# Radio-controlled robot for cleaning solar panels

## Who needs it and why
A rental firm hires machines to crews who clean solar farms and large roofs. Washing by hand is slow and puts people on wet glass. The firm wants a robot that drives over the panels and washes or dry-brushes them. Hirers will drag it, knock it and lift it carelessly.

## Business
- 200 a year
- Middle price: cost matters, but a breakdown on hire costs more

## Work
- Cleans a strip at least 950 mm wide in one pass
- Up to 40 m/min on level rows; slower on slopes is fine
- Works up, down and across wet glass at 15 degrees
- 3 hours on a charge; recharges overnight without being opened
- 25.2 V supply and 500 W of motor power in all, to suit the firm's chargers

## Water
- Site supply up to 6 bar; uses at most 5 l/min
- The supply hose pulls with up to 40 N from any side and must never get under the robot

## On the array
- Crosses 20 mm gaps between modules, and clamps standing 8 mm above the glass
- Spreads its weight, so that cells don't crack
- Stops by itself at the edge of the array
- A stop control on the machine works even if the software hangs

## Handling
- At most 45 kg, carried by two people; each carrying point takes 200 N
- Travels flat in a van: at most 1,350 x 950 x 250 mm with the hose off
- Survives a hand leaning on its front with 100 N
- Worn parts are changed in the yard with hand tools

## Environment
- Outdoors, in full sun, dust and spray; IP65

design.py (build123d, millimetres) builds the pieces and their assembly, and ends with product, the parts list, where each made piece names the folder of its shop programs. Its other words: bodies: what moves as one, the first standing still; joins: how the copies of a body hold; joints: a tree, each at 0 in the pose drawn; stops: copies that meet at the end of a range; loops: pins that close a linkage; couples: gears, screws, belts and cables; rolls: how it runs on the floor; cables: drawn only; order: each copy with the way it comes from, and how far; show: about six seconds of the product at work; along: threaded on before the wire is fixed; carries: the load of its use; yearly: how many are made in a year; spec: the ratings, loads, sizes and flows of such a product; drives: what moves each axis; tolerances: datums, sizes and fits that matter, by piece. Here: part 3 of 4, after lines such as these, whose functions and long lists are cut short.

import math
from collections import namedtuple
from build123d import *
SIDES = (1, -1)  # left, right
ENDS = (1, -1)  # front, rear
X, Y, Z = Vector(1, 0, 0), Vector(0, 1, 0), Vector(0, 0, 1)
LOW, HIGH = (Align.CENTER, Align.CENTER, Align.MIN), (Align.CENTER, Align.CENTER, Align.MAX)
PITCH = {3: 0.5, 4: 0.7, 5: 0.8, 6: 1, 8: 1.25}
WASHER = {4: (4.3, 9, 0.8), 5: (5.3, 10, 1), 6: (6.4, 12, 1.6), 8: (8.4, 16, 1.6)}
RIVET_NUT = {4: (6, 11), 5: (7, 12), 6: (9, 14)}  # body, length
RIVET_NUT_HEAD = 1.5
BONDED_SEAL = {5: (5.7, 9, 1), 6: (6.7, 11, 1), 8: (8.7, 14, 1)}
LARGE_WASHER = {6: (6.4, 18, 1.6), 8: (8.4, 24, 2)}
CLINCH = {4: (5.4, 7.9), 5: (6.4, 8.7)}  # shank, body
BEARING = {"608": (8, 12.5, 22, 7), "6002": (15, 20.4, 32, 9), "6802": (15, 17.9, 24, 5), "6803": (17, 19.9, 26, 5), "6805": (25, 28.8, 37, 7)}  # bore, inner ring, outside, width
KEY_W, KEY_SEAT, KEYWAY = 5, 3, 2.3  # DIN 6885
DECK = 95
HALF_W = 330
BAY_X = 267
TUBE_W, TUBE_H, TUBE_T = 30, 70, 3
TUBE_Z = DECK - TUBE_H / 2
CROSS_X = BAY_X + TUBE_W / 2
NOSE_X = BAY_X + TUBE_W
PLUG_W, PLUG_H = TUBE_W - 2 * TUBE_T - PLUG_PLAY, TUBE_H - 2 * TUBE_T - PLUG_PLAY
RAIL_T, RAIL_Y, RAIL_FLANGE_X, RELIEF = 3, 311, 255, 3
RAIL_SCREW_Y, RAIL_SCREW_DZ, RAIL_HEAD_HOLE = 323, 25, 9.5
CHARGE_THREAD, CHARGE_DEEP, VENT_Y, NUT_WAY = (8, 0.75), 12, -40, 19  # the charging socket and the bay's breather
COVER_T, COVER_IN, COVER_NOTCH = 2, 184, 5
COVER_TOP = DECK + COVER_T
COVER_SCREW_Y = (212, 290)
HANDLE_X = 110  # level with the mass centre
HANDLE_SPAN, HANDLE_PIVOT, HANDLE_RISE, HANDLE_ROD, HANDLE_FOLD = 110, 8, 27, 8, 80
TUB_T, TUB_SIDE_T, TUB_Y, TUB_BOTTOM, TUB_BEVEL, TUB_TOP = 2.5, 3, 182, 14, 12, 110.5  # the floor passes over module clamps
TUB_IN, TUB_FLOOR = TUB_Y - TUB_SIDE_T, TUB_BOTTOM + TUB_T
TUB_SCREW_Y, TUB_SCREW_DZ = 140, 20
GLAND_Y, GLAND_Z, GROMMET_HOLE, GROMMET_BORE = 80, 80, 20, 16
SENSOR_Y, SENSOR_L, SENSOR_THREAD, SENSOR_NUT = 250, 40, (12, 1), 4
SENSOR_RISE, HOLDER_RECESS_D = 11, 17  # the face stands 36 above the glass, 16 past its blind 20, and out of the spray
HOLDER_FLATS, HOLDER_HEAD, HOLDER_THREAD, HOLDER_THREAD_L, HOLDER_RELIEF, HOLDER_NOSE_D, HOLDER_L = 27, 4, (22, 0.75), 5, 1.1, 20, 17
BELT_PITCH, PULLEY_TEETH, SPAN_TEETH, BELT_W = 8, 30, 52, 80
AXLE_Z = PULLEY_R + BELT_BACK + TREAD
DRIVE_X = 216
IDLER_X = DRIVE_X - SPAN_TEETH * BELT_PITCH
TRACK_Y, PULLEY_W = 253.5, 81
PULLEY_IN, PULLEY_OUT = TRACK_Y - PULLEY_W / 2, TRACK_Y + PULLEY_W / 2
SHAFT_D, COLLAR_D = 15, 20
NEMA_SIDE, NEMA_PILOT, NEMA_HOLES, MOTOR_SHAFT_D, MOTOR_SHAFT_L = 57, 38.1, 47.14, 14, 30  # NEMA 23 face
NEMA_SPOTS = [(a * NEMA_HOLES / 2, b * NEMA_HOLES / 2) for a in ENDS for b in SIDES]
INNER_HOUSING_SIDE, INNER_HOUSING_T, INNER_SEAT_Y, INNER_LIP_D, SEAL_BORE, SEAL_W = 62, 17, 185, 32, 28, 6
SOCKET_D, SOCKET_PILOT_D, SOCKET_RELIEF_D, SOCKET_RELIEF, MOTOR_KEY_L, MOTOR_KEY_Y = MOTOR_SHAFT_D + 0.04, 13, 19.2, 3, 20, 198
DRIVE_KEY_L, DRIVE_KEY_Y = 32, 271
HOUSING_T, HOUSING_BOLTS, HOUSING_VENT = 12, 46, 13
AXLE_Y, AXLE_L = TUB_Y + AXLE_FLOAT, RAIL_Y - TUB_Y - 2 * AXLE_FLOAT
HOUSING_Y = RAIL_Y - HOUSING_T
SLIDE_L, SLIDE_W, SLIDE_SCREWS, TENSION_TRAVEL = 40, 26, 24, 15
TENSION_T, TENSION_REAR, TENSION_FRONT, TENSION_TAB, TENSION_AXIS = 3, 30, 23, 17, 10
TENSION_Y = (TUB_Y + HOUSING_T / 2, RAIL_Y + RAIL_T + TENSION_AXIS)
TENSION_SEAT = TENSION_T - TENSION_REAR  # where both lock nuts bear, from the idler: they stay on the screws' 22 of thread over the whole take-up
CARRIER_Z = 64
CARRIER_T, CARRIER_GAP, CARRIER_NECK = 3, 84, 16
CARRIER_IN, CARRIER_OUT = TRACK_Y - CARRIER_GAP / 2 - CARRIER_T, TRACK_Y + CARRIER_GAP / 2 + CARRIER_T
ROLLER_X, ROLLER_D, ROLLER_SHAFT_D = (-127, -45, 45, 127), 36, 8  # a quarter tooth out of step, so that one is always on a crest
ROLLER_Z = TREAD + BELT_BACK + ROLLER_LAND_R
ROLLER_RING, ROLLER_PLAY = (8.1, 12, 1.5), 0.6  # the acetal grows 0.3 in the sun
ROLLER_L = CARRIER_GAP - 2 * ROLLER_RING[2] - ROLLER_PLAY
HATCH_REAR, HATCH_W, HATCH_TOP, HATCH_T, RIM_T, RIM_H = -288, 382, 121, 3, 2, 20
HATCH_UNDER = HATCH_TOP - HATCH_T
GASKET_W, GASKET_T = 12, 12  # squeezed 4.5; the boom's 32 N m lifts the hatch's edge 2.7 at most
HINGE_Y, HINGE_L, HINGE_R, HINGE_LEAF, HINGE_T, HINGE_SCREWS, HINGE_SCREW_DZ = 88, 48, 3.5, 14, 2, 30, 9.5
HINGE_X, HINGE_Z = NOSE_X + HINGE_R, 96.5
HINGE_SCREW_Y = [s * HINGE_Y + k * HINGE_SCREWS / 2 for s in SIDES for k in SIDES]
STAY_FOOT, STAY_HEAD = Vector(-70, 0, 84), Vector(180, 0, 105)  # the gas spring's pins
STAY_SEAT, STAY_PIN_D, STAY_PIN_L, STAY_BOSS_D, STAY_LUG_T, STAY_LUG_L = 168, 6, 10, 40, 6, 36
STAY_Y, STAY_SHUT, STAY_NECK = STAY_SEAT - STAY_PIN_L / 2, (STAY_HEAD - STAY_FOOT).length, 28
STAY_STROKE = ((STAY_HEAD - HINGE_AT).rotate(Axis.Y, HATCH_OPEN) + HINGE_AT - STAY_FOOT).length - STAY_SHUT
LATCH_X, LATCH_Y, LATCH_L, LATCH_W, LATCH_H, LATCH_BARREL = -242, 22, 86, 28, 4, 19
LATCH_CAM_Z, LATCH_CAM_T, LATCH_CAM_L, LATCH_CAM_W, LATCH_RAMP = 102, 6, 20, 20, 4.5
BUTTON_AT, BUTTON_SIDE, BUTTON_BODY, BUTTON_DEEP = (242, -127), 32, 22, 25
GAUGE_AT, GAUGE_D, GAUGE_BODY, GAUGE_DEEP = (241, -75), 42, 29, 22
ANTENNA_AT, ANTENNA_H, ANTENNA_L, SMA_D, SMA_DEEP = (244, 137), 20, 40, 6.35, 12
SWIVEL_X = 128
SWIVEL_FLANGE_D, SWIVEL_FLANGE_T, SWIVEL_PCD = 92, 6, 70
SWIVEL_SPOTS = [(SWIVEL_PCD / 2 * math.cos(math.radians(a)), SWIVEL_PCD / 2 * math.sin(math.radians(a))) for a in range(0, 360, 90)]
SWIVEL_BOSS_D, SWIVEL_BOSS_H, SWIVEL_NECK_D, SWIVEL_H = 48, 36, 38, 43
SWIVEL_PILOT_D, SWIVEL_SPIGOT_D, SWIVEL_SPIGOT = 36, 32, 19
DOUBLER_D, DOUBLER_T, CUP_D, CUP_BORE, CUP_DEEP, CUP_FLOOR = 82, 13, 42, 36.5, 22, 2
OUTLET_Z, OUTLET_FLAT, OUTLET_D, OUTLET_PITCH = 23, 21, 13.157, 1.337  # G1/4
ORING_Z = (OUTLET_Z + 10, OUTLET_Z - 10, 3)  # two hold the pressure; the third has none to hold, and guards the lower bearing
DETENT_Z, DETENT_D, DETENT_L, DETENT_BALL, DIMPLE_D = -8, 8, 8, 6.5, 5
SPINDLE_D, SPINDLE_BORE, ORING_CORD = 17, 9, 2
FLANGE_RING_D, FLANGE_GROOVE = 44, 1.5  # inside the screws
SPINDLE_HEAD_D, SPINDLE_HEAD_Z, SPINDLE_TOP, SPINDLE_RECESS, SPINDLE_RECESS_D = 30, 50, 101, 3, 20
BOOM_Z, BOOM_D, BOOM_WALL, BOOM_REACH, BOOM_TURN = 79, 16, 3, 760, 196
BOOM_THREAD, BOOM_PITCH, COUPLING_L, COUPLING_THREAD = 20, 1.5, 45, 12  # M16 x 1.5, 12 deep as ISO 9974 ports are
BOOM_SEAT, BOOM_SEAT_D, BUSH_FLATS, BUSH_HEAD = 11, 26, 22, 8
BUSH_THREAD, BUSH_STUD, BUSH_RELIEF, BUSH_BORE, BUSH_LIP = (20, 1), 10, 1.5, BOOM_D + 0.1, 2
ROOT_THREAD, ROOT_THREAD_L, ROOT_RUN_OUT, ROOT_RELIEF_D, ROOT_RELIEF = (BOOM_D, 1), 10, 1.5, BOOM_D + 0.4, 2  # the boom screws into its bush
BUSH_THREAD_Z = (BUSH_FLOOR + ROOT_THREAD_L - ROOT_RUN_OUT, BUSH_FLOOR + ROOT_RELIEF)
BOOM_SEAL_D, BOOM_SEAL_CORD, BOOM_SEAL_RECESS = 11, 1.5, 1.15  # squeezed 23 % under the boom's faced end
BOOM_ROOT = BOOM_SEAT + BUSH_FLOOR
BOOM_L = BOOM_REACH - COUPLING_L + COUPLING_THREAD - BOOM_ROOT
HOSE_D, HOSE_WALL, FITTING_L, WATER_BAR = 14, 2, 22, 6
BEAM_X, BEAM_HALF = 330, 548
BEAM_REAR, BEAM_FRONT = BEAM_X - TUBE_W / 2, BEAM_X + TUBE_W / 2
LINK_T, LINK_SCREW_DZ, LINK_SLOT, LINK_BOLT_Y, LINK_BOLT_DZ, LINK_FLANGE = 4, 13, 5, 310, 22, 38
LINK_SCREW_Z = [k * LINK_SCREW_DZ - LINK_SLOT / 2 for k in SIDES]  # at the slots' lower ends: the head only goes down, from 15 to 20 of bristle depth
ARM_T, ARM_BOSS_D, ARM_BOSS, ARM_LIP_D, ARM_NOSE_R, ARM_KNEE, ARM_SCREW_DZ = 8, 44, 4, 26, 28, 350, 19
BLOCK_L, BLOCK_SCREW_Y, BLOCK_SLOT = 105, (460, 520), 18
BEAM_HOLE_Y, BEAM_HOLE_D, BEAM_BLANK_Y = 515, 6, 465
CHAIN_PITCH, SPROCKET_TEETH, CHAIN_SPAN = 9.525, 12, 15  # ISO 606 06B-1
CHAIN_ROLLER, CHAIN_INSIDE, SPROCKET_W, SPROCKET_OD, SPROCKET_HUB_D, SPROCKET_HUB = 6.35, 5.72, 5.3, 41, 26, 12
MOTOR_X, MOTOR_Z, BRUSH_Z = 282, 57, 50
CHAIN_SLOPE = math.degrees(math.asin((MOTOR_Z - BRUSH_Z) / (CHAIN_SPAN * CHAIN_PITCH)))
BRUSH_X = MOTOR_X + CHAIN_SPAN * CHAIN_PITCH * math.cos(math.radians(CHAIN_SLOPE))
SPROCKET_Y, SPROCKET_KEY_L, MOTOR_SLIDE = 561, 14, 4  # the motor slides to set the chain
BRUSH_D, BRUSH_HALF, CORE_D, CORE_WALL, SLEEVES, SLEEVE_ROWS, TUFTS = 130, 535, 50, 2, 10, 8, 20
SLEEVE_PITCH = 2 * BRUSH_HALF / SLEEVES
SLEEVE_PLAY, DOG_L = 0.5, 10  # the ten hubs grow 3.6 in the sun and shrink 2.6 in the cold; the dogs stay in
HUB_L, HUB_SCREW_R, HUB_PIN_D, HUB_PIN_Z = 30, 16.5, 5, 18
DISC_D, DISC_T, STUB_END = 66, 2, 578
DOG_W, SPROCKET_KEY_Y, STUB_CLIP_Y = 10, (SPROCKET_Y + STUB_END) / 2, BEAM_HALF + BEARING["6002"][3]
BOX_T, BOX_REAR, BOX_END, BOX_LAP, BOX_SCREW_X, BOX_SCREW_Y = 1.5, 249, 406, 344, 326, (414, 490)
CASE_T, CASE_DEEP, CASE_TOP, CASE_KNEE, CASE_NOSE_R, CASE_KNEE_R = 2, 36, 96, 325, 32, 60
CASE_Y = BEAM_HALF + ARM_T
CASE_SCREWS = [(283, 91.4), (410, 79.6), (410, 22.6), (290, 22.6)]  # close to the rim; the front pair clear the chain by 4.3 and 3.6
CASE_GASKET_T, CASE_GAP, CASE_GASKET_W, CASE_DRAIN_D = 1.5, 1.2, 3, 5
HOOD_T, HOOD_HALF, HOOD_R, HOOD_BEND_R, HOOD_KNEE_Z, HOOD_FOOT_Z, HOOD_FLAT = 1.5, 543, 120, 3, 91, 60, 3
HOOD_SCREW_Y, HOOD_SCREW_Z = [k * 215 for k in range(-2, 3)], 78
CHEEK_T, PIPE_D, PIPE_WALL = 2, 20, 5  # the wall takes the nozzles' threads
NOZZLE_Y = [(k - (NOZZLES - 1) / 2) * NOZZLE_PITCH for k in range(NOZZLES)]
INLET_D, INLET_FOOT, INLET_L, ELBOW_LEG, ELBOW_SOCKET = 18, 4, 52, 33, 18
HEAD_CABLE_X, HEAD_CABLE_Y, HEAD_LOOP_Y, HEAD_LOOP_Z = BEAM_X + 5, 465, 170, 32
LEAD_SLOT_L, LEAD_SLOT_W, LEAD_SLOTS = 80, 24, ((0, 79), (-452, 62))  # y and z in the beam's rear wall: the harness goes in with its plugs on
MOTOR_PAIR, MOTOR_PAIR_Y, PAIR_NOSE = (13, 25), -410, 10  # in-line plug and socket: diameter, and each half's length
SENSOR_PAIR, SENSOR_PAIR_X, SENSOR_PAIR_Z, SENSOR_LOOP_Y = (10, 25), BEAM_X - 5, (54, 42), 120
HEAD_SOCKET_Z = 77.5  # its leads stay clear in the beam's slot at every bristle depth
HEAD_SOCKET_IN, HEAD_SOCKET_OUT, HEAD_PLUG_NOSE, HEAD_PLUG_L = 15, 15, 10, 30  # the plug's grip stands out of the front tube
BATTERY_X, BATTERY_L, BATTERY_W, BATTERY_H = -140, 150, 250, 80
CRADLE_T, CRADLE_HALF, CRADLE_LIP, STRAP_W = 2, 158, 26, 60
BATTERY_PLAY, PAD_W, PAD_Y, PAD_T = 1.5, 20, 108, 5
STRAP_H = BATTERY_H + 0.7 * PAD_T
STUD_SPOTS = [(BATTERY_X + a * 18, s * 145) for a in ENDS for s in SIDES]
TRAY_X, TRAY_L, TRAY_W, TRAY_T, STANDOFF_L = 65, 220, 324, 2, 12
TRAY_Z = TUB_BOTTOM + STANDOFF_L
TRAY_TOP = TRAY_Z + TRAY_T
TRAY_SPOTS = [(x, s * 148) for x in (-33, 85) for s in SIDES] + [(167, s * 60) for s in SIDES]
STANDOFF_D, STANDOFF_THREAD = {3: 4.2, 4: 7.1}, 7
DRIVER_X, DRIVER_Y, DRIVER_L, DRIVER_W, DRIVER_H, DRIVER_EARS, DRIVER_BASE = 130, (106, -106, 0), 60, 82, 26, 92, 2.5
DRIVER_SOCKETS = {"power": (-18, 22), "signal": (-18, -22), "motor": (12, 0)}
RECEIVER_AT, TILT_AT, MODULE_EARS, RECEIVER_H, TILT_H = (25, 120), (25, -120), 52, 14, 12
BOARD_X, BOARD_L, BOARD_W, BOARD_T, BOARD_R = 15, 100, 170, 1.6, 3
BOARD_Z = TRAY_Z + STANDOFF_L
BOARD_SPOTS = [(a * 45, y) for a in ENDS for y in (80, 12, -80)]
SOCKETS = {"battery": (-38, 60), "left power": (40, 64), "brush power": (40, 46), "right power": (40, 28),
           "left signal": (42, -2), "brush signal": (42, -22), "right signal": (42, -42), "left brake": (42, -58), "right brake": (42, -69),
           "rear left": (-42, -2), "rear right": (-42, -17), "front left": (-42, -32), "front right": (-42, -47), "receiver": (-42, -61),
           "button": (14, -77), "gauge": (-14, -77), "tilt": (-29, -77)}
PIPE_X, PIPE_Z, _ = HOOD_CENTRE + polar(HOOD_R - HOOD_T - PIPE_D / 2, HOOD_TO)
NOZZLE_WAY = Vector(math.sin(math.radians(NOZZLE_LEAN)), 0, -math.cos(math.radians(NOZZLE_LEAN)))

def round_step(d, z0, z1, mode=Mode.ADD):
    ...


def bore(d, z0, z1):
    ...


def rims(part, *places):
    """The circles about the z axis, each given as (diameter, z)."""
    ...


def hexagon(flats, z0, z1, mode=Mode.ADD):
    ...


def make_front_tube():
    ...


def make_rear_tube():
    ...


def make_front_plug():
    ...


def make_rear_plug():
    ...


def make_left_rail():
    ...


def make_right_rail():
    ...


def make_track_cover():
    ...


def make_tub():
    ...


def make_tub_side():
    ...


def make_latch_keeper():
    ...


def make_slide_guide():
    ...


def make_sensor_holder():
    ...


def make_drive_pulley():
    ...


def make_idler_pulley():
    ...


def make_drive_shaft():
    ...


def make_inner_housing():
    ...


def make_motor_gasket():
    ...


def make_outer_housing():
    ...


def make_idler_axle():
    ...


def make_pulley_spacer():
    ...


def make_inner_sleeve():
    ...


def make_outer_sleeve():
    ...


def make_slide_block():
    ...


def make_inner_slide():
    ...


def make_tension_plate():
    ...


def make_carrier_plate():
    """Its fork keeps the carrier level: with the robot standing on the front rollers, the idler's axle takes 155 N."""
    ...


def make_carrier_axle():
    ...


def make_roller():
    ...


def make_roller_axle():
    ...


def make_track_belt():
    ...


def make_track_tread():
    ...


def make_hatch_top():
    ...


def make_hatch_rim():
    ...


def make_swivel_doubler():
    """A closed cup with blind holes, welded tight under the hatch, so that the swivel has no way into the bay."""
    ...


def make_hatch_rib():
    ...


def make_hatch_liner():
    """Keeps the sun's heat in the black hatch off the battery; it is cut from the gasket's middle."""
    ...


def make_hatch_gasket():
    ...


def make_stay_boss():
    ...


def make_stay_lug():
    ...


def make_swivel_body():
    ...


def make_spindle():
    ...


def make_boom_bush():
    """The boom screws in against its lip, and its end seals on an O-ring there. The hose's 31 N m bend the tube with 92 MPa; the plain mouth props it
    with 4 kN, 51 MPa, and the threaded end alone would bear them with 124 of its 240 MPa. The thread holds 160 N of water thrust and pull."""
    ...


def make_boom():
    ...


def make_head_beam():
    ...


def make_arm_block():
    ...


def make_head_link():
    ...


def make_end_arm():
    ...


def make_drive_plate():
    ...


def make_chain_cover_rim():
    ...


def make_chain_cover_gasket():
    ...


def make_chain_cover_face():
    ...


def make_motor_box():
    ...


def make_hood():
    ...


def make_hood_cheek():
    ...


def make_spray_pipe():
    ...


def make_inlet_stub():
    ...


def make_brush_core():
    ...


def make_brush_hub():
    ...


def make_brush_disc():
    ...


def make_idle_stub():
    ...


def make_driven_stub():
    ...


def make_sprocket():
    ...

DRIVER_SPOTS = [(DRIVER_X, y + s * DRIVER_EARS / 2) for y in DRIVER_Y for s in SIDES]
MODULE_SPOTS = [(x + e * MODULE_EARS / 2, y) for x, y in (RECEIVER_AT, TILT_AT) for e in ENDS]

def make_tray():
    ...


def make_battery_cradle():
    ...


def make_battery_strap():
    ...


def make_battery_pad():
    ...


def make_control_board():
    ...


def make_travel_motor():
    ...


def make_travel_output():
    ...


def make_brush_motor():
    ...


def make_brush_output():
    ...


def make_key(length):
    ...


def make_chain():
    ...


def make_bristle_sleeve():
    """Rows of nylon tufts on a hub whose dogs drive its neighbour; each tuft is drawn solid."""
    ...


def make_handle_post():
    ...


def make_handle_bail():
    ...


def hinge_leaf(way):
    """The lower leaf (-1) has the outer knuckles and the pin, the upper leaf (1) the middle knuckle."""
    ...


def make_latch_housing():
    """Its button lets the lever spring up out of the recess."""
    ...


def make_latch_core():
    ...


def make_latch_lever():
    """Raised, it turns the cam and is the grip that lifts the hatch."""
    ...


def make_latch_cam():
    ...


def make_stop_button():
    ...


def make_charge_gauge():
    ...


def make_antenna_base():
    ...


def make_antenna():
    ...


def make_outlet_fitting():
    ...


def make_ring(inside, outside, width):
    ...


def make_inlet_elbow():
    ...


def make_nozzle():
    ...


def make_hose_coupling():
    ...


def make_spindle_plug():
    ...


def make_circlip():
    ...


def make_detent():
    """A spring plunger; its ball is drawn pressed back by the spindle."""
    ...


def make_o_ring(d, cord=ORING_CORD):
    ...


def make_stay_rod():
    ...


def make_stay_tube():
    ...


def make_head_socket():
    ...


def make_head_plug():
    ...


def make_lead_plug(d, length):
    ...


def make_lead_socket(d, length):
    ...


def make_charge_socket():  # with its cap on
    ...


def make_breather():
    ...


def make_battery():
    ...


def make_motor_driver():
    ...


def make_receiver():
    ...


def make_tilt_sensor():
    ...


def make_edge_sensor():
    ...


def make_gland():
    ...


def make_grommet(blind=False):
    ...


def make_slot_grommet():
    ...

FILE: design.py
# ---------------------------------------------------------------- standard fasteners

def make_cap_screw(d, length):
    with BuildPart() as screw:
        round_step(d, -length, 0)
        round_step({3: 5.5, 4: 7, 5: 8.5, 6: 10, 8: 13}[d], 0, d)
        chamfer(screw.edges().group_by(Axis.Z)[-1], d / 12)
        hexagon({3: 2.5, 4: 3, 5: 4, 6: 5, 8: 6}[d], 0.45 * d, d, Mode.SUBTRACT)
    return screw.part


def make_button_screw(d, length):
    with BuildPart() as screw:
        with BuildSketch(Plane.XZ):
            with BuildLine():
                Polyline((0.39 * d, 0.55 * d), (0, 0.55 * d), (0, -length), (d / 2, -length), (d / 2, 0), (0.95 * d, 0), (0.95 * d, 0.08 * d))
                RadiusArc((0.39 * d, 0.55 * d), (0.95 * d, 0.08 * d), d)
            make_face()
        revolve(axis=Axis.Z)
        hexagon(0.6 * d, 0.15 * d, d, Mode.SUBTRACT)
    return screw.part


def make_hex_screw(d, length, flats, head):
    with BuildPart() as screw:
        round_step(d, -length, 0)
        hexagon(flats, 0, head)
    return screw.part


def make_shoulder_screw():
    with BuildPart() as screw:
        round_step(5, -9.5, 0)
        round_step(STAY_PIN_D, 0, STAY_PIN_L)
        round_step(10, STAY_PIN_L, STAY_PIN_L + 4.5)
        hexagon(3, STAY_PIN_L + 2, STAY_PIN_L + 4.5, Mode.SUBTRACT)
    return screw.part


def make_blind_standoff():
    with BuildPart() as standoff:
        round_step(STANDOFF_D[4], 0, STANDOFF_L)
        bore(4, STANDOFF_L - STANDOFF_THREAD, STANDOFF_L)
    return standoff.part


def make_clinch_nut(d):
    shank, body = CLINCH[d]
    with BuildPart() as nut:
        round_step(shank, -0.9, 0)
        round_step(body, 0, 2)
        bore(d, -0.9, 2)
    return nut.part


def make_countersunk_screw(d, length):
    with BuildPart() as screw:
        round_step(d, -length, 0)
        Cone(d / 2, 1.12 * d, 0.62 * d, align=HIGH)
        hexagon(0.6 * d, -0.4 * d, 0, Mode.SUBTRACT)
    return screw.part


def make_set_screw(d, length):
    with BuildPart() as screw:
        round_step(d, -length, 0)
        chamfer(rims(screw, (d, -length)), 0.6)
        hexagon(d / 2, -d / 2, 0, Mode.SUBTRACT)
    return screw.part


def make_nut(d, flats, height):
    with BuildPart() as nut:
        hexagon(flats, 0, height)
        bore(d, 0, height)
    return nut.part


def make_rivet_nut(d):  # drawn before its sleeve is upset behind the wall
    body, length = RIVET_NUT[d]
    with BuildPart() as nut:
        round_step(body, -length, 0)
        Cone(body / 2, (body + RIVET_NUT_HEAD) / 2, RIVET_NUT_HEAD / 2, align=HIGH)
        bore(d, -length, 0)
    return nut.part


def make_pin(d, length):
    with BuildPart() as pin:
        round_step(d, 0, length)
    return pin.part


def make_bearing(name):
    inside, ring, outside, width = BEARING[name]
    return make_ring(inside, ring, width), make_ring(ring + 0.6, outside, width)


# ---------------------------------------------------------------- places

def at(x, y, z, up=Z, x_dir=None):
    return Location(Plane((x, y, z), x_dir=x_dir, z_dir=up))


def axle(x, z, side, x_dir=X):
    """On the robot's middle plane; its z runs outward on that side."""
    return at(x, 0, z, Y * side, x_dir)


def out(place, distance, x=0, y=0):
    return place * Pos(x, y, distance)


def back(place, distance, x=0, y=0):
    return place * Pos(x, y, distance) * Rot(180, 0, 0)


def three(r):
    return [(r * math.cos(math.radians(a)), r * math.sin(math.radians(a))) for a in (0, 120, 240)]


CHAIN_WAY = X.rotate(Axis.Y, CHAIN_SLOPE)
DRIVES = [axle(DRIVE_X, AXLE_Z, 1, -X), axle(DRIVE_X, AXLE_Z, -1, Z.rotate(Axis.Y, 180 / PULLEY_TEETH))]
DRIVE_WALLS = [axle(DRIVE_X, AXLE_Z, s) for s in SIDES]
IDLERS = [axle(IDLER_X, AXLE_Z, s) for s in SIDES]
CARRIERS = [axle(0, CARRIER_Z, s) for s in SIDES]
ROLLERS = [axle(x, ROLLER_Z, s) for s in SIDES for x in ROLLER_X]
TRACKS = [at((DRIVE_X + IDLER_X) / 2, s * TRACK_Y, AXLE_Z, -Y, X) for s in SIDES]
BRUSH_ENDS = [axle(BRUSH_X, BRUSH_Z, s, CHAIN_WAY) for s in SIDES]
BRUSH_SIDE = axle(BRUSH_X, BRUSH_Z, -1)
MOTOR_SIDE, MOTOR_SHAFT = axle(MOTOR_X, MOTOR_Z, -1), axle(MOTOR_X, MOTOR_Z, -1, CHAIN_WAY)
SPROCKETS = [MOTOR_SHAFT, BRUSH_ENDS[1]]
SWIVEL = Pos(SWIVEL_X, 0, HATCH_TOP)
BOOM = SWIVEL * Rot(0, 0, BOOM_TURN)
LATCH = Pos(LATCH_X, LATCH_Y, HATCH_TOP)
HINGES = [Pos(HINGE_X, s * HINGE_Y, HINGE_Z) for s in SIDES]
GLANDS = [at(-BAY_X, s * GLAND_Y, GLAND_Z, -X, Y) for s in SIDES]
HEAD_SOCKET, CHARGE_GLAND, BREATHER = at(BAY_X, 0, HEAD_SOCKET_Z, X, Y), at(-BAY_X, 0, TUBE_Z, -X, Y), at(-BAY_X, VENT_Y, GLAND_Z, -X, Y)
SENSORS = [at(x, s * SENSOR_Y, DECK - TUBE_H, Z, Y) for x in (BEAM_X, -CROSS_X) for s in SIDES]
MOTOR_PAIR_AT = at(HEAD_CABLE_X, MOTOR_PAIR_Y, MOTOR_Z, Y)
SENSOR_PAIRS = [at(SENSOR_PAIR_X, 0, z, Y * -s) for s, z in zip(SIDES, SENSOR_PAIR_Z)]
RAIL_BOLTS = [at(e * CROSS_X, s * RAIL_SCREW_Y, TUBE_Z + k * RAIL_SCREW_DZ, X * e) for s in SIDES for e in ENDS for k in SIDES]
TUB_BOLTS = [at(e * BAY_X, s * TUB_SCREW_Y, TUBE_Z + k * TUB_SCREW_DZ, X * -e) for e in ENDS for s in SIDES for k in SIDES]
COVER_BOLTS = [Pos(e * CROSS_X, s * y, DECK) for e in ENDS for s in SIDES for y in COVER_SCREW_Y]
LINK_BOLTS = [at(BEAM_REAR, s * LINK_BOLT_Y, TUBE_Z + k * LINK_BOLT_DZ, -X) for s in SIDES for k in SIDES]
HOOD_BOLTS = [at(BEAM_FRONT, y, HOOD_SCREW_Z, X) for y in HOOD_SCREW_Y]
BLOCK_BOLTS = [at(BEAM_X, s * y, TUBE_Z + s * TUBE_H / 2, Z * s) for s in SIDES for y in BLOCK_SCREW_Y]
M8_SEATS = [*(at(CROSS_X, s * (HALF_W + LINK_T), TUBE_Z + z, Y * s) for s in SIDES for z in LINK_SCREW_Z),
            *(at(BEAM_X, s * CASE_Y, TUBE_Z + k * ARM_SCREW_DZ, Y * s) for s in SIDES for k in SIDES)]
TENSIONERS = [out(i, RAIL_Y + RAIL_T) for i in IDLERS]
STAY_WAY = (STAY_HEAD - STAY_FOOT).normalized()
STAY = at(STAY_FOOT.X, STAY_Y, STAY_FOOT.Z, STAY_WAY, Y.cross(STAY_WAY))
HANDLE_FEET = [at(HANDLE_X + e * HANDLE_SPAN / 2, s * RAIL_SCREW_Y, COVER_TOP, Z, X * s) for s in SIDES for e in ENDS]
CASE_BOLTS = [at(x, -CASE_Y - CASE_GAP - CASE_DEEP, z, -Y) for x, z in CASE_SCREWS]

if __name__ == "__main__":
    front_plug, rear_plug, track_cover, tension_plate = make_front_plug(), make_rear_plug(), make_track_cover(), make_tension_plate()
    travel_motor, travel_output, drive_shaft, inner_housing = make_travel_motor(), make_travel_output(), make_drive_shaft(), make_inner_housing()
    drive_pulley, idler_pulley, outer_housing, tub_side = make_drive_pulley(), make_idler_pulley(), make_outer_housing(), make_tub_side()
    idler_axle, pulley_spacer, slide_block, carrier_plate = make_idler_axle(), make_pulley_spacer(), make_slide_block(), make_carrier_plate()
    carrier_axle, inner_sleeve, outer_sleeve, roller, roller_axle = make_carrier_axle(), make_inner_sleeve(), make_outer_sleeve(), make_roller(), make_roller_axle()
    track_belt, track_tread, handle_post, handle_bail = make_track_belt(), make_track_tread(), make_handle_post(), make_handle_bail()
    lower_leaf, upper_leaf, arm_block, head_link, hood_cheek = hinge_leaf(-1), hinge_leaf(1), make_arm_block(), make_head_link(), make_hood_cheek()
    brush_hub, brush_disc, bristle_sleeve, sprocket, nozzle = make_brush_hub(), make_brush_disc(), make_bristle_sleeve(), make_sprocket(), make_nozzle()
    motor_driver, edge_sensor, slot_grommet, sensor_holder, o_ring = make_motor_driver(), make_edge_sensor(), make_slot_grommet(), make_sensor_holder(), make_o_ring(SPINDLE_D)
    motor_key, hatch_rib, detent, circlip = make_key(MOTOR_KEY_L), make_hatch_rib(), make_detent(), make_circlip()
    drive_key, sprocket_key, hub_pin, stud = make_key(DRIVE_KEY_L), make_key(SPROCKET_KEY_L), make_pin(HUB_PIN_D, CORE_D), make_pin(5, 16)
    shaft_seal = make_ring(SEAL_BORE, BEARING["6805"][2], SEAL_W)
    gland, gland_nut, sensor_nut = make_gland(), make_nut(12, 15, 4), make_nut(SENSOR_THREAD[0], 17, SENSOR_NUT)
    lock_nut_4, lock_nut_5 = make_nut(4, 7, 5), make_nut(5, 8, 6.2)
    race = {name: make_bearing(name) for name in BEARING}
    washer = {d: make_ring(*sizes) for d, sizes in WASHER.items()}
    large_washer = {d: make_ring(*sizes) for d, sizes in LARGE_WASHER.items()}
    clinch_nut = {d: make_clinch_nut(d) for d in CLINCH}
    rivet_nut = {d: make_rivet_nut(d) for d in RIVET_NUT}
    tray_standoff, board_standoff = make_blind_standoff(), make_ring(3, STANDOFF_D[3], STANDOFF_L)
    inner_slide, slide_guide, motor_gasket, battery_pad = make_inner_slide(), make_slide_guide(), make_motor_gasket(), make_battery_pad()
    stay_pin, roller_ring = make_shoulder_screw(), make_ring(*ROLLER_RING)
    sensor_plug, sensor_socket = make_lead_plug(*SENSOR_PAIR), make_lead_socket(*SENSOR_PAIR)
    motor_screw = {length: make_hex_screw(5, length, 8, 3.5) for length in (16, 30)}
    bonded_seal = {d: make_ring(*sizes) for d, sizes in BONDED_SEAL.items()}
    cap = {size: make_cap_screw(*size) for size in ((3, 6), (4, 8), (4, 45), (5, 8), (5, 16), (5, 35), (5, 80), (6, 16), (8, 20), (8, 25))}
    button = {size: make_button_screw(*size) for size in ((4, 8), (4, 10), (4, 12), (5, 12), (5, 16), (6, 12), (6, 16))}
    set_screw, flange_screw = make_set_screw(5, 6), make_countersunk_screw(4, 16)
    shaft_seats = [out(d, HOUSING_Y) for d in DRIVES]
    idler_seats = [out(i, y) for i in IDLERS for y in (PULLEY_IN, PULLEY_OUT - BEARING["6002"][3])]
    roller_seats = [out(r, TRACK_Y + y) for r in ROLLERS for y in (-ROLLER_L / 2, ROLLER_L / 2 - BEARING["608"][3])]
    brush_seats = [out(b, BEAM_HALF) for b in BRUSH_ENDS]
    swivel_seat, tail_seat = out(SWIVEL, SWIVEL_H - BEARING["6803"][3]), out(SWIVEL, -SWIVEL_SPIGOT)

    assembly = Compound(children=[
        make_tub(),  # Tub-1
        *[Pos(0, s * (TUB_Y - TUB_SIDE_T / 2), 0) * tub_side for s in SIDES],  # Tub side
        Pos(TUB_T - BAY_X, LATCH_Y, LATCH_CAM_Z) * make_latch_keeper(),  # Latch keeper-1
        *[out(i, TUB_Y) * slide_guide for i in IDLERS],  # Slide guide
        at(STAY_FOOT.X, STAY_SEAT, STAY_FOOT.Z, Y) * make_stay_boss(),  # Stay boss-1
        Pos(CROSS_X, 0, TUBE_Z) * make_front_tube(),  # Front tube-1
        Pos(-CROSS_X, 0, TUBE_Z) * make_rear_tube(),  # Rear tube-1
        *[out(axle(CROSS_X, TUBE_Z, s, X * -s), HALF_W) * front_plug for s in SIDES],  # Front plug
        *[out(axle(-CROSS_X, TUBE_Z, s, X * -s), HALF_W) * rear_plug for s in SIDES],  # Rear plug
        *[b * rivet_nut[6] for b in TUB_BOLTS],  # Tub nut
        *[out(b, TUB_T) * bonded_seal[6] for b in TUB_BOLTS],  # Tub seal
        *[out(b, TUB_T + BONDED_SEAL[6][2]) * cap[6, 16] for b in TUB_BOLTS],  # Tub screw
        Pos(0, RAIL_Y, 0) * make_left_rail(),  # Left rail-1
        Pos(0, -RAIL_Y, 0) * make_right_rail(),  # Right rail-1
        *[back(b, -TUBE_W / 2 - RAIL_T) * clinch_nut[5] for b in RAIL_BOLTS],  # Rail nut
        *[out(b, PLUG_W / 2) * cap[5, 35] for b in RAIL_BOLTS],  # Rail screw
        *[at(0, 0, z, Z * s, X) * track_cover for s, z in zip(SIDES, (DECK, COVER_TOP))],  # Track cover
        *[b * rivet_nut[4] for b in COVER_BOLTS],  # Cover nut
        *[out(b, COVER_T) * washer[4] for b in COVER_BOLTS],  # Cover washer
        *[out(b, COVER_T + WASHER[4][2]) * button[4, 12] for b in COVER_BOLTS],  # Cover screw
        *[f * handle_post for f in HANDLE_FEET],  # Handle post
        *[back(f, -COVER_T - RAIL_T) * washer[5] for f in HANDLE_FEET],  # Handle washer
        *[back(f, -COVER_T - RAIL_T - WASHER[5][2]) * cap[5, 8] for f in HANDLE_FEET],  # Handle screw
        Pos(HANDLE_X, RAIL_SCREW_Y, COVER_TOP + HANDLE_PIVOT) * handle_bail,  # Handle bail-1
        Pos(HANDLE_X, -RAIL_SCREW_Y, COVER_TOP + HANDLE_PIVOT) * Rot(-HANDLE_FOLD, 0, 0) * handle_bail,  # Handle bail-2

        *[out(w, TUB_Y) * motor_gasket for w in DRIVE_WALLS],  # Motor gasket
        *[out(w, TUB_IN) * travel_motor for w in DRIVE_WALLS],  # Travel motor
        *[out(d, TUB_IN) * travel_output for d in DRIVES],  # Travel output
        *[out(w, TUB_Y) * inner_housing for w in DRIVE_WALLS],  # Inner housing
        *[out(w, TUB_Y + INNER_HOUSING_T, *spot) * bonded_seal[5] for w in DRIVE_WALLS for spot in NEMA_SPOTS],  # Travel motor seal
        *[out(w, TUB_Y + INNER_HOUSING_T + BONDED_SEAL[5][2], *spot) * motor_screw[30] for w in DRIVE_WALLS for spot in NEMA_SPOTS],  # Travel motor screw
        *[out(d, INNER_SEAT_Y) * race["6805"][0] for d in DRIVES],  # Socket bearing inner
        *[out(d, INNER_SEAT_Y) * race["6805"][1] for d in DRIVES],  # Socket bearing outer
        *[out(d, TUB_Y + INNER_HOUSING_T - SEAL_W) * shaft_seal for d in DRIVES],  # Shaft seal
        *[out(d, INNER_SEAT_Y) * drive_shaft for d in DRIVES],  # Drive shaft
        *[out(d, MOTOR_KEY_Y, MOTOR_SHAFT_D / 2 - KEY_SEAT) * motor_key for d in DRIVES],  # Motor key
        *[out(d, DRIVE_KEY_Y, SHAFT_D / 2 - KEY_SEAT) * drive_key for d in DRIVES],  # Drive key
        *[out(d, PULLEY_IN) * drive_pulley for d in DRIVES],  # Drive pulley
        *[out(i, PULLEY_IN) * idler_pulley for i in IDLERS],  # Idler pulley
        *[out(p, PULLEY_OUT) * pulley_spacer for p in DRIVES + IDLERS],  # Pulley spacer
        *[s * race["6002"][0] for s in shaft_seats],  # Rail bearing inner
        *[s * race["6002"][1] for s in shaft_seats],  # Rail bearing outer
        *[out(s, BEARING["6002"][3]) * large_washer[6] for s in shaft_seats],  # Shaft washer
        *[out(s, BEARING["6002"][3] + LARGE_WASHER[6][2]) * button[6, 12] for s in shaft_seats],  # Shaft screw
        *[out(w, HOUSING_Y) * outer_housing for w in DRIVE_WALLS],  # Outer housing
        *[out(w, RAIL_Y + RAIL_T, e * HOUSING_BOLTS / 2) * washer[5] for w in DRIVE_WALLS for e in ENDS],  # Housing washer
        *[out(w, RAIL_Y + RAIL_T + WASHER[5][2], e * HOUSING_BOLTS / 2) * cap[5, 16] for w in DRIVE_WALLS for e in ENDS],  # Housing screw
        *[out(i, AXLE_Y) * idler_axle for i in IDLERS],  # Idler axle
        *[s * race["6002"][0] for s in idler_seats],  # Idler bearing inner
        *[s * race["6002"][1] for s in idler_seats],  # Idler bearing outer
        *[out(i, TUB_Y) * inner_slide for i in IDLERS],  # Inner slide
        *[back(i, RAIL_Y) * slide_block for i in IDLERS],  # Slide block
        *[t * tension_plate for t in TENSIONERS],  # Tension plate
        *[out(t, TENSION_T, e * SLIDE_SCREWS / 2) * button[5, 16] for t in TENSIONERS for e in ENDS],  # Slide screw
        *[at(-NOSE_X, s * TENSION_Y[0], AXLE_Z, -X) * cap[5, 80] for s in SIDES],  # Inner tension screw
        *[at(-NOSE_X, s * TENSION_Y[1], AXLE_Z, -X) * cap[5, 80] for s in SIDES],  # Tension screw
        *[at(IDLER_X + TENSION_SEAT, s * y, AXLE_Z, X, corners) * lock_nut_5 for y, corners in zip(TENSION_Y[::-1], (Z, Y)) for s in SIDES],  # Tension nut
        *[out(c, AXLE_Y) * carrier_axle for c in CARRIERS],  # Carrier axle
        *[out(c, TUB_Y) * inner_sleeve for c in CARRIERS],  # Inner sleeve
        *[out(c, CARRIER_OUT) * outer_sleeve for c in CARRIERS],  # Outer sleeve
        *[Pos(0, s * y, CARRIER_Z) * carrier_plate for s in SIDES for y in (CARRIER_IN + CARRIER_T / 2, CARRIER_OUT - CARRIER_T / 2)],  # Carrier plate
        *[back(c, TUB_IN) * bonded_seal[8] for c in CARRIERS],  # Carrier seal
        *[out(c, RAIL_Y + RAIL_T) * large_washer[8] for c in CARRIERS],  # Carrier washer
        *[seat * cap[8, 20] for c in CARRIERS for seat in (back(c, TUB_IN - BONDED_SEAL[8][2]), out(c, RAIL_Y + RAIL_T + LARGE_WASHER[8][2]))],  # Carrier screw
        *[out(r, TRACK_Y - ROLLER_L / 2) * roller for r in ROLLERS],  # Roller
        *[out(r, CARRIER_IN + CARRIER_T) * roller_axle for r in ROLLERS],  # Roller axle
        *[s * race["608"][0] for s in roller_seats],  # Roller bearing inner
        *[s * race["608"][1] for s in roller_seats],  # Roller bearing outer
        *[seat * roller_ring for r in ROLLERS for seat in (back(r, TRACK_Y - ROLLER_L / 2), out(r, TRACK_Y + ROLLER_L / 2))],  # Roller washer
        *[seat * button[4, 12] for r in ROLLERS for seat in (back(r, CARRIER_IN), out(r, CARRIER_OUT))],  # Roller screw
        *[t * track_belt for t in TRACKS],  # Track belt
        *[t * track_tread for t in TRACKS],  # Track tread

        *[Pos(x, y, TUB_BOTTOM) * stud for x, y in STUD_SPOTS],  # Battery stud
        Pos(BATTERY_X, 0, TUB_FLOOR) * make_battery_cradle(),  # Battery cradle-1
        Pos(BATTERY_X, 0, TUB_FLOOR + CRADLE_T) * make_battery(),  # Battery-1
        Pos(BATTERY_X, 0, TUB_FLOOR + CRADLE_T) * make_battery_strap(),  # Battery strap-1
        *[Pos(BATTERY_X, s * PAD_Y, TUB_FLOOR + CRADLE_T + STRAP_H) * battery_pad for s in SIDES],  # Battery pad
        *[Pos(x, y, TUB_FLOOR + 2 * CRADLE_T) * washer[5] for x, y in STUD_SPOTS],  # Battery washer
        *[Pos(x, y, TUB_FLOOR + 2 * CRADLE_T + WASHER[5][2]) * lock_nut_5 for x, y in STUD_SPOTS],  # Battery nut
        *[Pos(x, y, TUB_BOTTOM) * tray_standoff for x, y in TRAY_SPOTS],  # Tray standoff
        Pos(TRAY_X, 0, TRAY_Z) * make_tray(),  # Tray-1
        *[Pos(x, y, TRAY_TOP) * button[4, 8] for x, y in TRAY_SPOTS],  # Tray screw
        *[at(x, y, TRAY_Z, -Z) * clinch_nut[4] for x, y in DRIVER_SPOTS + MODULE_SPOTS],  # Tray nut
        *[Pos(DRIVER_X, y, TRAY_TOP) * motor_driver for y in DRIVER_Y],  # Motor driver
        Pos(*RECEIVER_AT, TRAY_TOP) * make_receiver(),  # Receiver-1
        Pos(*TILT_AT, TRAY_TOP) * make_tilt_sensor(),  # Tilt sensor-1
        *[Pos(x, y, TRAY_TOP + DRIVER_BASE) * cap[4, 8] for x, y in DRIVER_SPOTS + MODULE_SPOTS],  # Driver screw
        *[Pos(BOARD_X + x, y, TRAY_Z) * board_standoff for x, y in BOARD_SPOTS],  # Board standoff
        Pos(BOARD_X, 0, BOARD_Z) * make_control_board(),  # Control board-1
        *[Pos(BOARD_X + x, y, BOARD_Z + BOARD_T) * cap[3, 6] for x, y in BOARD_SPOTS],  # Board screw
        *[back(g, -TUB_T) * gland for g in GLANDS],  # Sensor gland
        *[g * gland_nut for g in GLANDS],  # Sensor gland nut
        back(CHARGE_GLAND, -TUB_T) * gland,  # Charge gland-1
        CHARGE_GLAND * gland_nut,  # Charge gland nut-1
        out(CHARGE_GLAND, TUBE_W) * make_charge_socket(),  # Charge socket-1
        BREATHER * make_breather(),  # Breather-1
        back(BREATHER, -TUB_T) * gland_nut,  # Breather nut-1
        HEAD_SOCKET * make_head_socket(),  # Head socket-1
        back(HEAD_SOCKET, -TUB_T) * make_nut(16, 19, 4),  # Head socket nut-1
        *[s * sensor_holder for s in SENSORS],  # Sensor holder
        *[out(s, SENSOR_RISE) * edge_sensor for s in SENSORS],  # Edge sensor
        *[out(s, HOLDER_L) * sensor_nut for s in SENSORS],  # Sensor nut
        at(NOSE_X, 0, HEAD_SOCKET_Z, X) * make_grommet(),  # Grommet-1
        *[at(BEAM_REAR, y, z, -X, Y) * slot_grommet for y, z in LEAD_SLOTS],  # Slot grommet
        at(BEAM_REAR, BEAM_BLANK_Y, MOTOR_Z, -X) * make_grommet(blind=True),  # Blind grommet-1
        out(HEAD_SOCKET, HEAD_SOCKET_OUT) * make_head_plug(),  # Head plug-1
        MOTOR_PAIR_AT * make_lead_plug(*MOTOR_PAIR),  # Motor plug-1
        MOTOR_PAIR_AT * make_lead_socket(*MOTOR_PAIR),  # Motor socket-1
        *[p * sensor_plug for p in SENSOR_PAIRS],  # Sensor plug
        *[p * sensor_socket for p in SENSOR_PAIRS],  # Sensor socket

        Pos(0, 0, HATCH_UNDER) * make_hatch_top(),  # Hatch top-1
        Pos(0, 0, HATCH_UNDER) * make_hatch_rim(),  # Hatch rim-1

        Pos(0, 0, HATCH_UNDER - GASKET_T) * make_hatch_gasket(),  # Hatch gasket-1
        Pos(BATTERY_X, 0, HATCH_UNDER - GASKET_T) * make_hatch_liner(),  # Hatch liner-1
        *[Pos(0, s * (DOUBLER_D + HATCH_T) / 2, HATCH_UNDER) * hatch_rib for s in SIDES],  # Hatch rib
        at(STAY_HEAD.X, STAY_SEAT + STAY_LUG_T, STAY_HEAD.Z, -Y, X) * make_stay_lug(),  # Stay lug-1
        STAY * make_stay_rod(),  # Stay rod-1
        STAY * make_stay_tube(),  # Stay tube-1
        *[at(p.X, STAY_SEAT, p.Z, -Y) * stay_pin for p in (STAY_FOOT, STAY_HEAD)],  # Stay pin
        *[h * lower_leaf for h in HINGES],  # Lower leaf
        *[h * upper_leaf for h in HINGES],  # Upper leaf
        *[at(NOSE_X, y, HINGE_Z - HINGE_SCREW_DZ, X) * rivet_nut[4] for y in HINGE_SCREW_Y],  # Hinge rivet nut
        *[at(NOSE_X + HINGE_T, y, HINGE_Z + k * HINGE_SCREW_DZ, X) * button[4, 10] for k in SIDES for y in HINGE_SCREW_Y],  # Hinge screw
        *[at(NOSE_X - RIM_T, y, HINGE_Z + HINGE_SCREW_DZ, -X) * lock_nut_4 for y in HINGE_SCREW_Y],  # Hinge nut
        LATCH * make_latch_housing(),  # Latch housing-1
        back(LATCH, -HATCH_T) * make_nut(LATCH_BARREL, 22, 3),  # Latch nut-1
        LATCH * make_latch_core(),  # Latch core-1
        LATCH * make_latch_lever(),  # Latch lever-1
        out(LATCH, LATCH_CAM_Z - HATCH_TOP) * make_latch_cam(),  # Latch cam-1
        back(LATCH, LATCH_CAM_Z - LATCH_CAM_T - HATCH_TOP) * button[4, 8],  # Latch screw-1
        Pos(*BUTTON_AT, HATCH_TOP) * make_stop_button(),  # Stop button-1
        at(*BUTTON_AT, HATCH_UNDER, -Z, Y) * make_nut(BUTTON_BODY, 25, 3),  # Button nut-1
        Pos(*GAUGE_AT, HATCH_TOP) * make_charge_gauge(),  # Charge gauge-1
        at(*GAUGE_AT, HATCH_UNDER, -Z, Y) * make_nut(GAUGE_BODY, 33, 3),  # Gauge nut-1
        Pos(*ANTENNA_AT, HATCH_TOP) * make_antenna_base(),  # Antenna base-1
        at(*ANTENNA_AT, HATCH_UNDER, -Z) * make_nut(SMA_D, 8, 2),  # Antenna nut-1
        out(at(*ANTENNA_AT, HATCH_TOP + ANTENNA_H, -X), 3.5) * make_antenna(),  # Antenna-1
        out(SWIVEL, -HATCH_T) * make_swivel_doubler(),  # Swivel doubler-1
        SWIVEL * make_swivel_body(),  # Swivel body-1
        out(SWIVEL, FLANGE_GROOVE / 2) * make_o_ring(FLANGE_RING_D),  # Flange seal-1
        *[out(SWIVEL, SWIVEL_FLANGE_T, *spot) * flange_screw for spot in SWIVEL_SPOTS],  # Swivel screw
        swivel_seat * race["6803"][0],  # Swivel bearing inner-1
        swivel_seat * race["6803"][1],  # Swivel bearing outer-1
        tail_seat * race["6802"][0],  # Tail bearing inner-1
        tail_seat * race["6802"][1],  # Tail bearing outer-1
        *[out(SWIVEL, z) * o_ring for z in ORING_Z],  # Swivel seal
        *[SWIVEL * at(0, s * SWIVEL_SPIGOT_D / 2, DETENT_Z, Y * s) * detent for s in SIDES],  # Detent
        BOOM * Rot(0, 0, 180) * make_spindle(),  # Spindle-1
        out(BOOM, SPINDLE_TOP - SPINDLE_RECESS) * make_spindle_plug(),  # Spindle plug-1
        out(BOOM, -SWIVEL_SPIGOT - 1) * circlip,  # Circlip-1
        BOOM * at(BOOM_ROOT, 0, BOOM_Z, X) * make_boom(),  # Boom-1
        BOOM * at(BOOM_SEAT, 0, BOOM_Z, X) * make_boom_bush(),  # Boom bush-1
        BOOM * at(BOOM_ROOT - BOOM_SEAL_RECESS / 2, 0, BOOM_Z, X) * make_o_ring(BOOM_SEAL_D, BOOM_SEAL_CORD),  # Boom seal-1
        BOOM * at(BOOM_REACH - COUPLING_L, 0, BOOM_Z, X) * make_hose_coupling(),  # Hose coupling-1
        SWIVEL * at(OUTLET_FLAT, 0, OUTLET_Z, X, Y) * make_outlet_fitting(),  # Outlet fitting-1
        SWIVEL * at(OUTLET_FLAT + FITTING_L - 4, 0, OUTLET_Z, X) * make_ring(HOSE_D, 20, 4),  # Outlet collet-1

        Pos(BEAM_X, 0, TUBE_Z) * make_head_beam(),  # Head beam-1
        *[out(axle(BEAM_X, TUBE_Z, s, -X), BEAM_HALF) * arm_block for s in SIDES],  # Arm block
        *[b * large_washer[6] for b in BLOCK_BOLTS],  # Block washer
        *[out(b, LARGE_WASHER[6][2]) * button[6, 16] for b in BLOCK_BOLTS],  # Block screw
        *[at(BEAM_REAR, s * HALF_W, TUBE_Z, Z * s, X) * head_link for s in SIDES],  # Head link
        *[b * rivet_nut[6] for b in LINK_BOLTS],  # Link nut
        *[out(b, LINK_T) * cap[6, 16] for b in LINK_BOLTS],  # Link bolt
        *[s * washer[8] for s in M8_SEATS],  # Head washer
        *[out(s, WASHER[8][2]) * cap[8, 20] for s in M8_SEATS[:4]],  # Link screw
        *[out(s, WASHER[8][2]) * cap[8, 25] for s in M8_SEATS[4:]],  # Arm screw
        out(BRUSH_SIDE, -CASE_Y) * make_end_arm(),  # End arm-1
        out(BRUSH_SIDE, BEAM_HALF) * make_drive_plate(),  # Drive plate-1
        *[s * race["6002"][0] for s in brush_seats],  # Brush bearing inner
        *[s * race["6002"][1] for s in brush_seats],  # Brush bearing outer
        out(MOTOR_SIDE, BEAM_HALF) * make_brush_motor(),  # Brush motor-1
        out(MOTOR_SHAFT, BEAM_HALF) * make_brush_output(),  # Brush output-1
        *[out(MOTOR_SIDE, CASE_Y, *spot) * washer[5] for spot in NEMA_SPOTS],  # Brush motor washer
        *[out(MOTOR_SIDE, CASE_Y + WASHER[5][2], *spot) * motor_screw[16] for spot in NEMA_SPOTS],  # Brush motor screw
        *[out(s, SPROCKET_Y) * sprocket for s in SPROCKETS],  # Sprocket
        *[out(s, SPROCKET_KEY_Y, MOTOR_SHAFT_D / 2 - KEY_SEAT) * sprocket_key for s in SPROCKETS],  # Sprocket key
        *[s * at(0, MOTOR_SHAFT_D / 2 + 6, SPROCKET_Y + SPROCKET_HUB / 2, Y) * set_screw for s in SPROCKETS],  # Sprocket set screw
        out(MOTOR_SHAFT, SPROCKET_Y + SPROCKET_HUB + SPROCKET_W / 2, CHAIN_SPAN * CHAIN_PITCH / 2) * make_chain(),  # Chain-1
        out(BRUSH_SIDE, CASE_Y) * make_chain_cover_gasket(),  # Chain cover gasket-1
        out(BRUSH_SIDE, CASE_Y + CASE_GAP) * make_chain_cover_rim(),  # Chain cover rim-1
        out(BRUSH_SIDE, CASE_Y + CASE_GAP) * make_chain_cover_face(),  # Chain cover face-1
        *[b * washer[4] for b in CASE_BOLTS],  # Chain cover washer
        *[out(b, WASHER[4][2]) * cap[4, 45] for b in CASE_BOLTS],  # Chain cover screw
        Pos(BOX_REAR, -BOX_END, 0) * make_motor_box(),  # Motor box-1
        Pos(BOX_SCREW_X, -BOX_SCREW_Y[0], DECK) * rivet_nut[4],  # Box nut-1
        *[Pos(BOX_SCREW_X, -y, DECK + BOX_T) * button[4, 12] for y in BOX_SCREW_Y],  # Box screw
        BRUSH_ENDS[0] * make_brush_core(),  # Brush core-1
        *[out(BRUSH_ENDS[0], k * SLEEVE_PITCH + SLEEVE_PLAY - BRUSH_HALF) * bristle_sleeve for k in range(SLEEVES)],  # Bristle sleeve
        *[out(b, BRUSH_HALF) * brush_hub for b in BRUSH_ENDS],  # Brush hub
        out(BRUSH_ENDS[0], BRUSH_HALF) * make_idle_stub(),  # Idle stub-1
        out(BRUSH_ENDS[0], STUB_CLIP_Y) * circlip,  # Stub circlip-1
        out(BRUSH_ENDS[1], BRUSH_HALF) * make_driven_stub(),  # Driven stub-1
        *[b * at(0, -CORE_D / 2, BRUSH_HALF - HUB_PIN_Z, Y) * hub_pin for b in BRUSH_ENDS],  # Hub pin
        *[out(b, BRUSH_HALF) * brush_disc for b in BRUSH_ENDS],  # Brush disc
        *[out(b, BRUSH_HALF + DISC_T, *spot) * button[4, 10] for b in BRUSH_ENDS for spot in three(HUB_SCREW_R)],  # Disc screw
        make_hood(),  # Hood-1
        *[Pos(0, s * (HOOD_HALF + CHEEK_T / 2), 0) * hood_cheek for s in SIDES],  # Hood cheek
        *[b * rivet_nut[5] for b in HOOD_BOLTS],  # Hood nut
        *[out(b, HOOD_T) * button[5, 12] for b in HOOD_BOLTS],  # Hood screw
        Pos(PIPE_X, 0, PIPE_Z) * make_spray_pipe(),  # Spray pipe-1
        Pos(PIPE_X, 0, PIPE_Z + INLET_FOOT) * make_inlet_stub(),  # Inlet stub-1
        Pos(PIPE_X, 0, PIPE_Z + INLET_FOOT + INLET_L + ELBOW_LEG - ELBOW_SOCKET) * make_inlet_elbow(),  # Inlet elbow-1
        *[out(at(PIPE_X, y, PIPE_Z, NOZZLE_WAY, Y), PIPE_D / 2) * nozzle for y in NOZZLE_Y],  # Nozzle
    ])


# ---------------------------------------------------------------- product

def copies(name, count, part=0, parts=1):
    """The names of a piece's copies, or of one equal part of them: 0 the left or front half, 1 the right or rear."""
    each = count // parts
    return [f"{name}-{k + 1}" for k in range(part * each, (part + 1) * each)]


def ones(*names, k=1):
    return [f"{name}-{k}" for name in names]


def made(name, material, finish, **more):
    return {name: {"folder": name.lower().replace(" ", "_"), "material": material, "finish": finish, **more}}


def bought(what, *names, **more):
    return {name: {"bought": what, **more} for name in names}


def thread(male, d, pitch, z0, z1, x=0, y=0):
    return {"male": male, "d": d, "pitch": pitch, "from": [x, y, z0], "to": [x, y, z1]}


def put(what, way=None, travel=40, **more):
    return {"put": [what] if isinstance(what, str) else what, **({"from": list(way), "travel": travel} if way is not None else {}), **more}


def group(name, *steps):
    return {"group": name, "steps": list(steps)}


def hinge(name, on, place, axis, **more):
    return {"name": name, "type": "hinge", "on": on, "moves": name, "at": list(place), "axis": list(axis), **more}


def cable(d, corners, bodies=("frame",), finish="black rubber", r=None):
    """A cable through corners, each rounded to three diameters; bodies names the body at each corner, the last one for all that follow."""
    corners, r = [Vector(c) for c in corners], r or 3 * d + 1
    body = lambda k: bodies[min(k, len(bodies) - 1)]
    ways = [(b - a).normalized() for a, b in zip(corners, corners[1:])]
    through = [(body(0), corners[0], ways[0])]
    for k, (a, b) in enumerate(zip(ways, ways[1:]), 1):
        reach = r * math.tan(math.radians(a.get_angle(b)) / 2)
        through += [(body(k), corners[k] - a * reach, a), (body(k), corners[k] + b * reach, b)]
    through.append((body(len(ways)), corners[-1], ways[-1]))
    through = [p for p, q in zip(through, through[1:]) if (p[1] - q[1]).length > 1] + through[-1:]
    return {"d": d, "finish": finish, "through": [[name, [round(v, 2) for v in p], [round(v, 3) for v in way]] for name, p, way in through]}


def socket(name):
    return Vector(BOARD_X + SOCKETS[name][0], SOCKETS[name][1], BOARD_Z + BOARD_T)


def driver_socket(k, name):
    return Vector(DRIVER_X + DRIVER_SOCKETS[name][0], DRIVER_Y[k] + DRIVER_SOCKETS[name][1], TRAY_TOP + DRIVER_H)


def over(point, z):
    return Vector(point.X, point.Y, z)


def arch(a, b, z):
    return [a, over(a, z), over(b, z), b]


SHEET, BAR, TUBE, STAINLESS, TURNED = "aluminium 5052-H32", "aluminium 6061-T6", "aluminium 6063-T6", "stainless steel 304", "stainless steel 303"
GREY, BLACK, BRIGHT, STEEL = "#5e6b83 paint", "black paint", "aluminium", "stainless steel"
TRAVEL_UNIT = "brushless gear motor 24 V 150 W, 18:1, 167 rpm, NEMA 23, keyed shaft, Hall sensors, 0.5 N m power-off brake"
BRUSH_UNIT = "brushless gear motor 24 V 200 W, 6:1, 500 rpm, NEMA 23, keyed shaft with lip seal, Hall sensors, side lead with plug, IP65"
TRACK_UNIT = "timing belt 1072-8M-80 with K13 guide rib and 6 mm siped tread of natural rubber, 35 Shore A, friction 0.6 or more on wet glass"
HANDLE_UNIT = "folding handle 110 mm for 400 N, with friction pivots (torque hinge), feet tapped M5"
STAY_UNIT = f"gas spring 6/15, 100 N, 170 stroke, {STAY_SHUT + STAY_STROKE:.0f} long between its eyes"
HINGE_UNIT = "butt hinge 48 x 28"
LATCH_UNIT = "flush quarter-turn cam latch 86 x 28 with detent, push button and pop-up lever, IP65"
BUTTON_UNIT = "latching stop and start push button 22 mm, 24 V 3 A, IP65"
GAUGE_UNIT = "battery charge gauge 24 V, 29 mm, IP65"
ANTENNA_UNIT = "2.4 GHz right-angle stub antenna on an SMA bulkhead jack"
PLUG_UNIT = "keyed push-pull plug and M16 panel socket, 3 x 20 A and 9 signals, IP67"
MOTOR_PAIR_UNIT = "keyed in-line plug and socket, 3 x 20 A and 6 signals, IP67"
SENSOR_PAIR_UNIT = "keyed in-line plug and socket M8, 3 poles, IP67"
FITTING_UNIT = "push-in fitting G1/4 for 14 mm hose, 10 bar"
NEMA_THREADS = [thread(False, 5, PITCH[5], 0, -13, *spot) for spot in NEMA_SPOTS]

pieces = {}
for names, material, finish in (
        (("Tub", "Tub side", "Latch keeper", "Slide guide", "Left rail", "Right rail", "Track cover", "Head link", "Hood", "Hood cheek", "Motor box", "Chain cover rim", "Chain cover face"), SHEET, GREY),
        (("Front tube", "Rear tube", "Head beam", "Spray pipe", "Inlet stub"), TUBE, GREY),
        (("Front plug", "Rear plug", "End arm", "Drive plate", "Stay boss"), BAR, GREY),
        (("Hatch top", "Hatch rim", "Hatch rib", "Stay lug"), SHEET, BLACK), (("Swivel doubler",), BAR, BLACK),
        (("Carrier plate", "Tray", "Battery cradle", "Battery strap"), SHEET, BRIGHT),
        (("Inner housing", "Outer housing", "Slide block", "Inner slide", "Carrier axle", "Inner sleeve", "Outer sleeve", "Pulley spacer", "Arm block", "Brush hub", "Swivel body"), BAR, BRIGHT),
        (("Drive pulley", "Idler pulley", "Brush core"), TUBE, BRIGHT),
        (("Drive shaft", "Idler axle", "Roller axle", "Idle stub", "Driven stub"), TURNED, STEEL),
        (("Tension plate", "Brush disc"), STAINLESS, STEEL),
        (("Roller",), "acetal (POM)", "white plastic"), (("Sprocket",), "steel C45", "zinc steel"),
        (("Hatch gasket", "Hatch liner", "Battery pad"), "foam", "black rubber"), (("Motor gasket", "Chain cover gasket"), "rubber EPDM", "black rubber"),
        (("Control board",), "FR4", "green plastic")):
    for name in names:
        pieces |= made(name, material, finish)
pieces |= made("Spindle", TURNED, STEEL, threads=[{"male": False, "d": BUSH_THREAD[0], "pitch": BUSH_THREAD[1], "from": [-BOOM_SEAT, 0, BOOM_Z], "to": [0, 0, BOOM_Z]}])
pieces |= made("Boom bush", TURNED, STEEL, threads=[thread(True, *BUSH_THREAD, -BUSH_RELIEF, -BUSH_STUD), thread(False, *ROOT_THREAD, *BUSH_THREAD_Z)])
pieces |= made("Sensor holder", BAR, BRIGHT, threads=[thread(True, *HOLDER_THREAD, HOLDER_RELIEF, HOLDER_THREAD_L)])
pieces |= made("Boom", BAR, BRIGHT, threads=[thread(True, *ROOT_THREAD, 0, ROOT_THREAD_L), thread(True, BOOM_D, BOOM_PITCH, BOOM_L - BOOM_THREAD, BOOM_L)])
for what, *names in (
        ("ISO4762 M3x6", "Board screw"), ("ISO4762 M4x8", "Driver screw"), ("ISO4762 M4x45", "Chain cover screw"), ("ISO4762 M5x8", "Handle screw"),
        ("ISO4762 M5x16", "Housing screw"), ("ISO4762 M5x35", "Rail screw"), ("ISO4762 M5x80", "Inner tension screw", "Tension screw"),
        ("ISO4017 M5x16", "Brush motor screw"), ("ISO4017 M5x30", "Travel motor screw"), ("ISO4762 M6x16", "Tub screw", "Link bolt"),
        ("ISO4762 M8x20", "Carrier screw", "Link screw"), ("ISO4762 M8x25", "Arm screw"),
        ("ISO7380 M4x8", "Latch screw", "Tray screw"), ("ISO7380 M4x10", "Disc screw"), ("ISO7380 M4x12", "Cover screw", "Roller screw", "Box screw"),
        ("ISO7380 M5x12", "Hood screw"), ("ISO7380 M5x16", "Slide screw"), ("ISO7380 M6x12", "Shaft screw"), ("ISO7380 M6x16", "Block screw"), ("ISO10642 M4x16", "Swivel screw"),
        ("ISO4026 M5x6", "Sprocket set screw"), ("ISO2338 5x50", "Hub pin"),
        ("ISO7089 M4", "Cover washer", "Chain cover washer"), ("ISO7089 M5", "Housing washer", "Brush motor washer", "Handle washer", "Battery washer"), ("ISO7089 M8", "Head washer"),
        ("ISO10511 M4", "Hinge nut"), ("ISO7040 M5", "Battery nut", "Tension nut"),
        ("STUD M5x16", "Battery stud"), ("CLINCH M4", "Tray nut"), ("CLINCH M5", "Rail nut"), ("STANDOFF M3x12", "Board standoff"),
        ("BEARING 608", "Roller bearing inner", "Roller bearing outer"), ("BEARING 6803", "Swivel bearing inner", "Swivel bearing outer"),
        ("BEARING 6802", "Tail bearing inner", "Tail bearing outer"), ("BEARING 6805", "Socket bearing inner", "Socket bearing outer"),
        ("BEARING 6002", "Rail bearing inner", "Rail bearing outer", "Idler bearing inner", "Idler bearing outer", "Brush bearing inner", "Brush bearing outer")):
    pieces |= bought(what, *names, finish=STEEL)
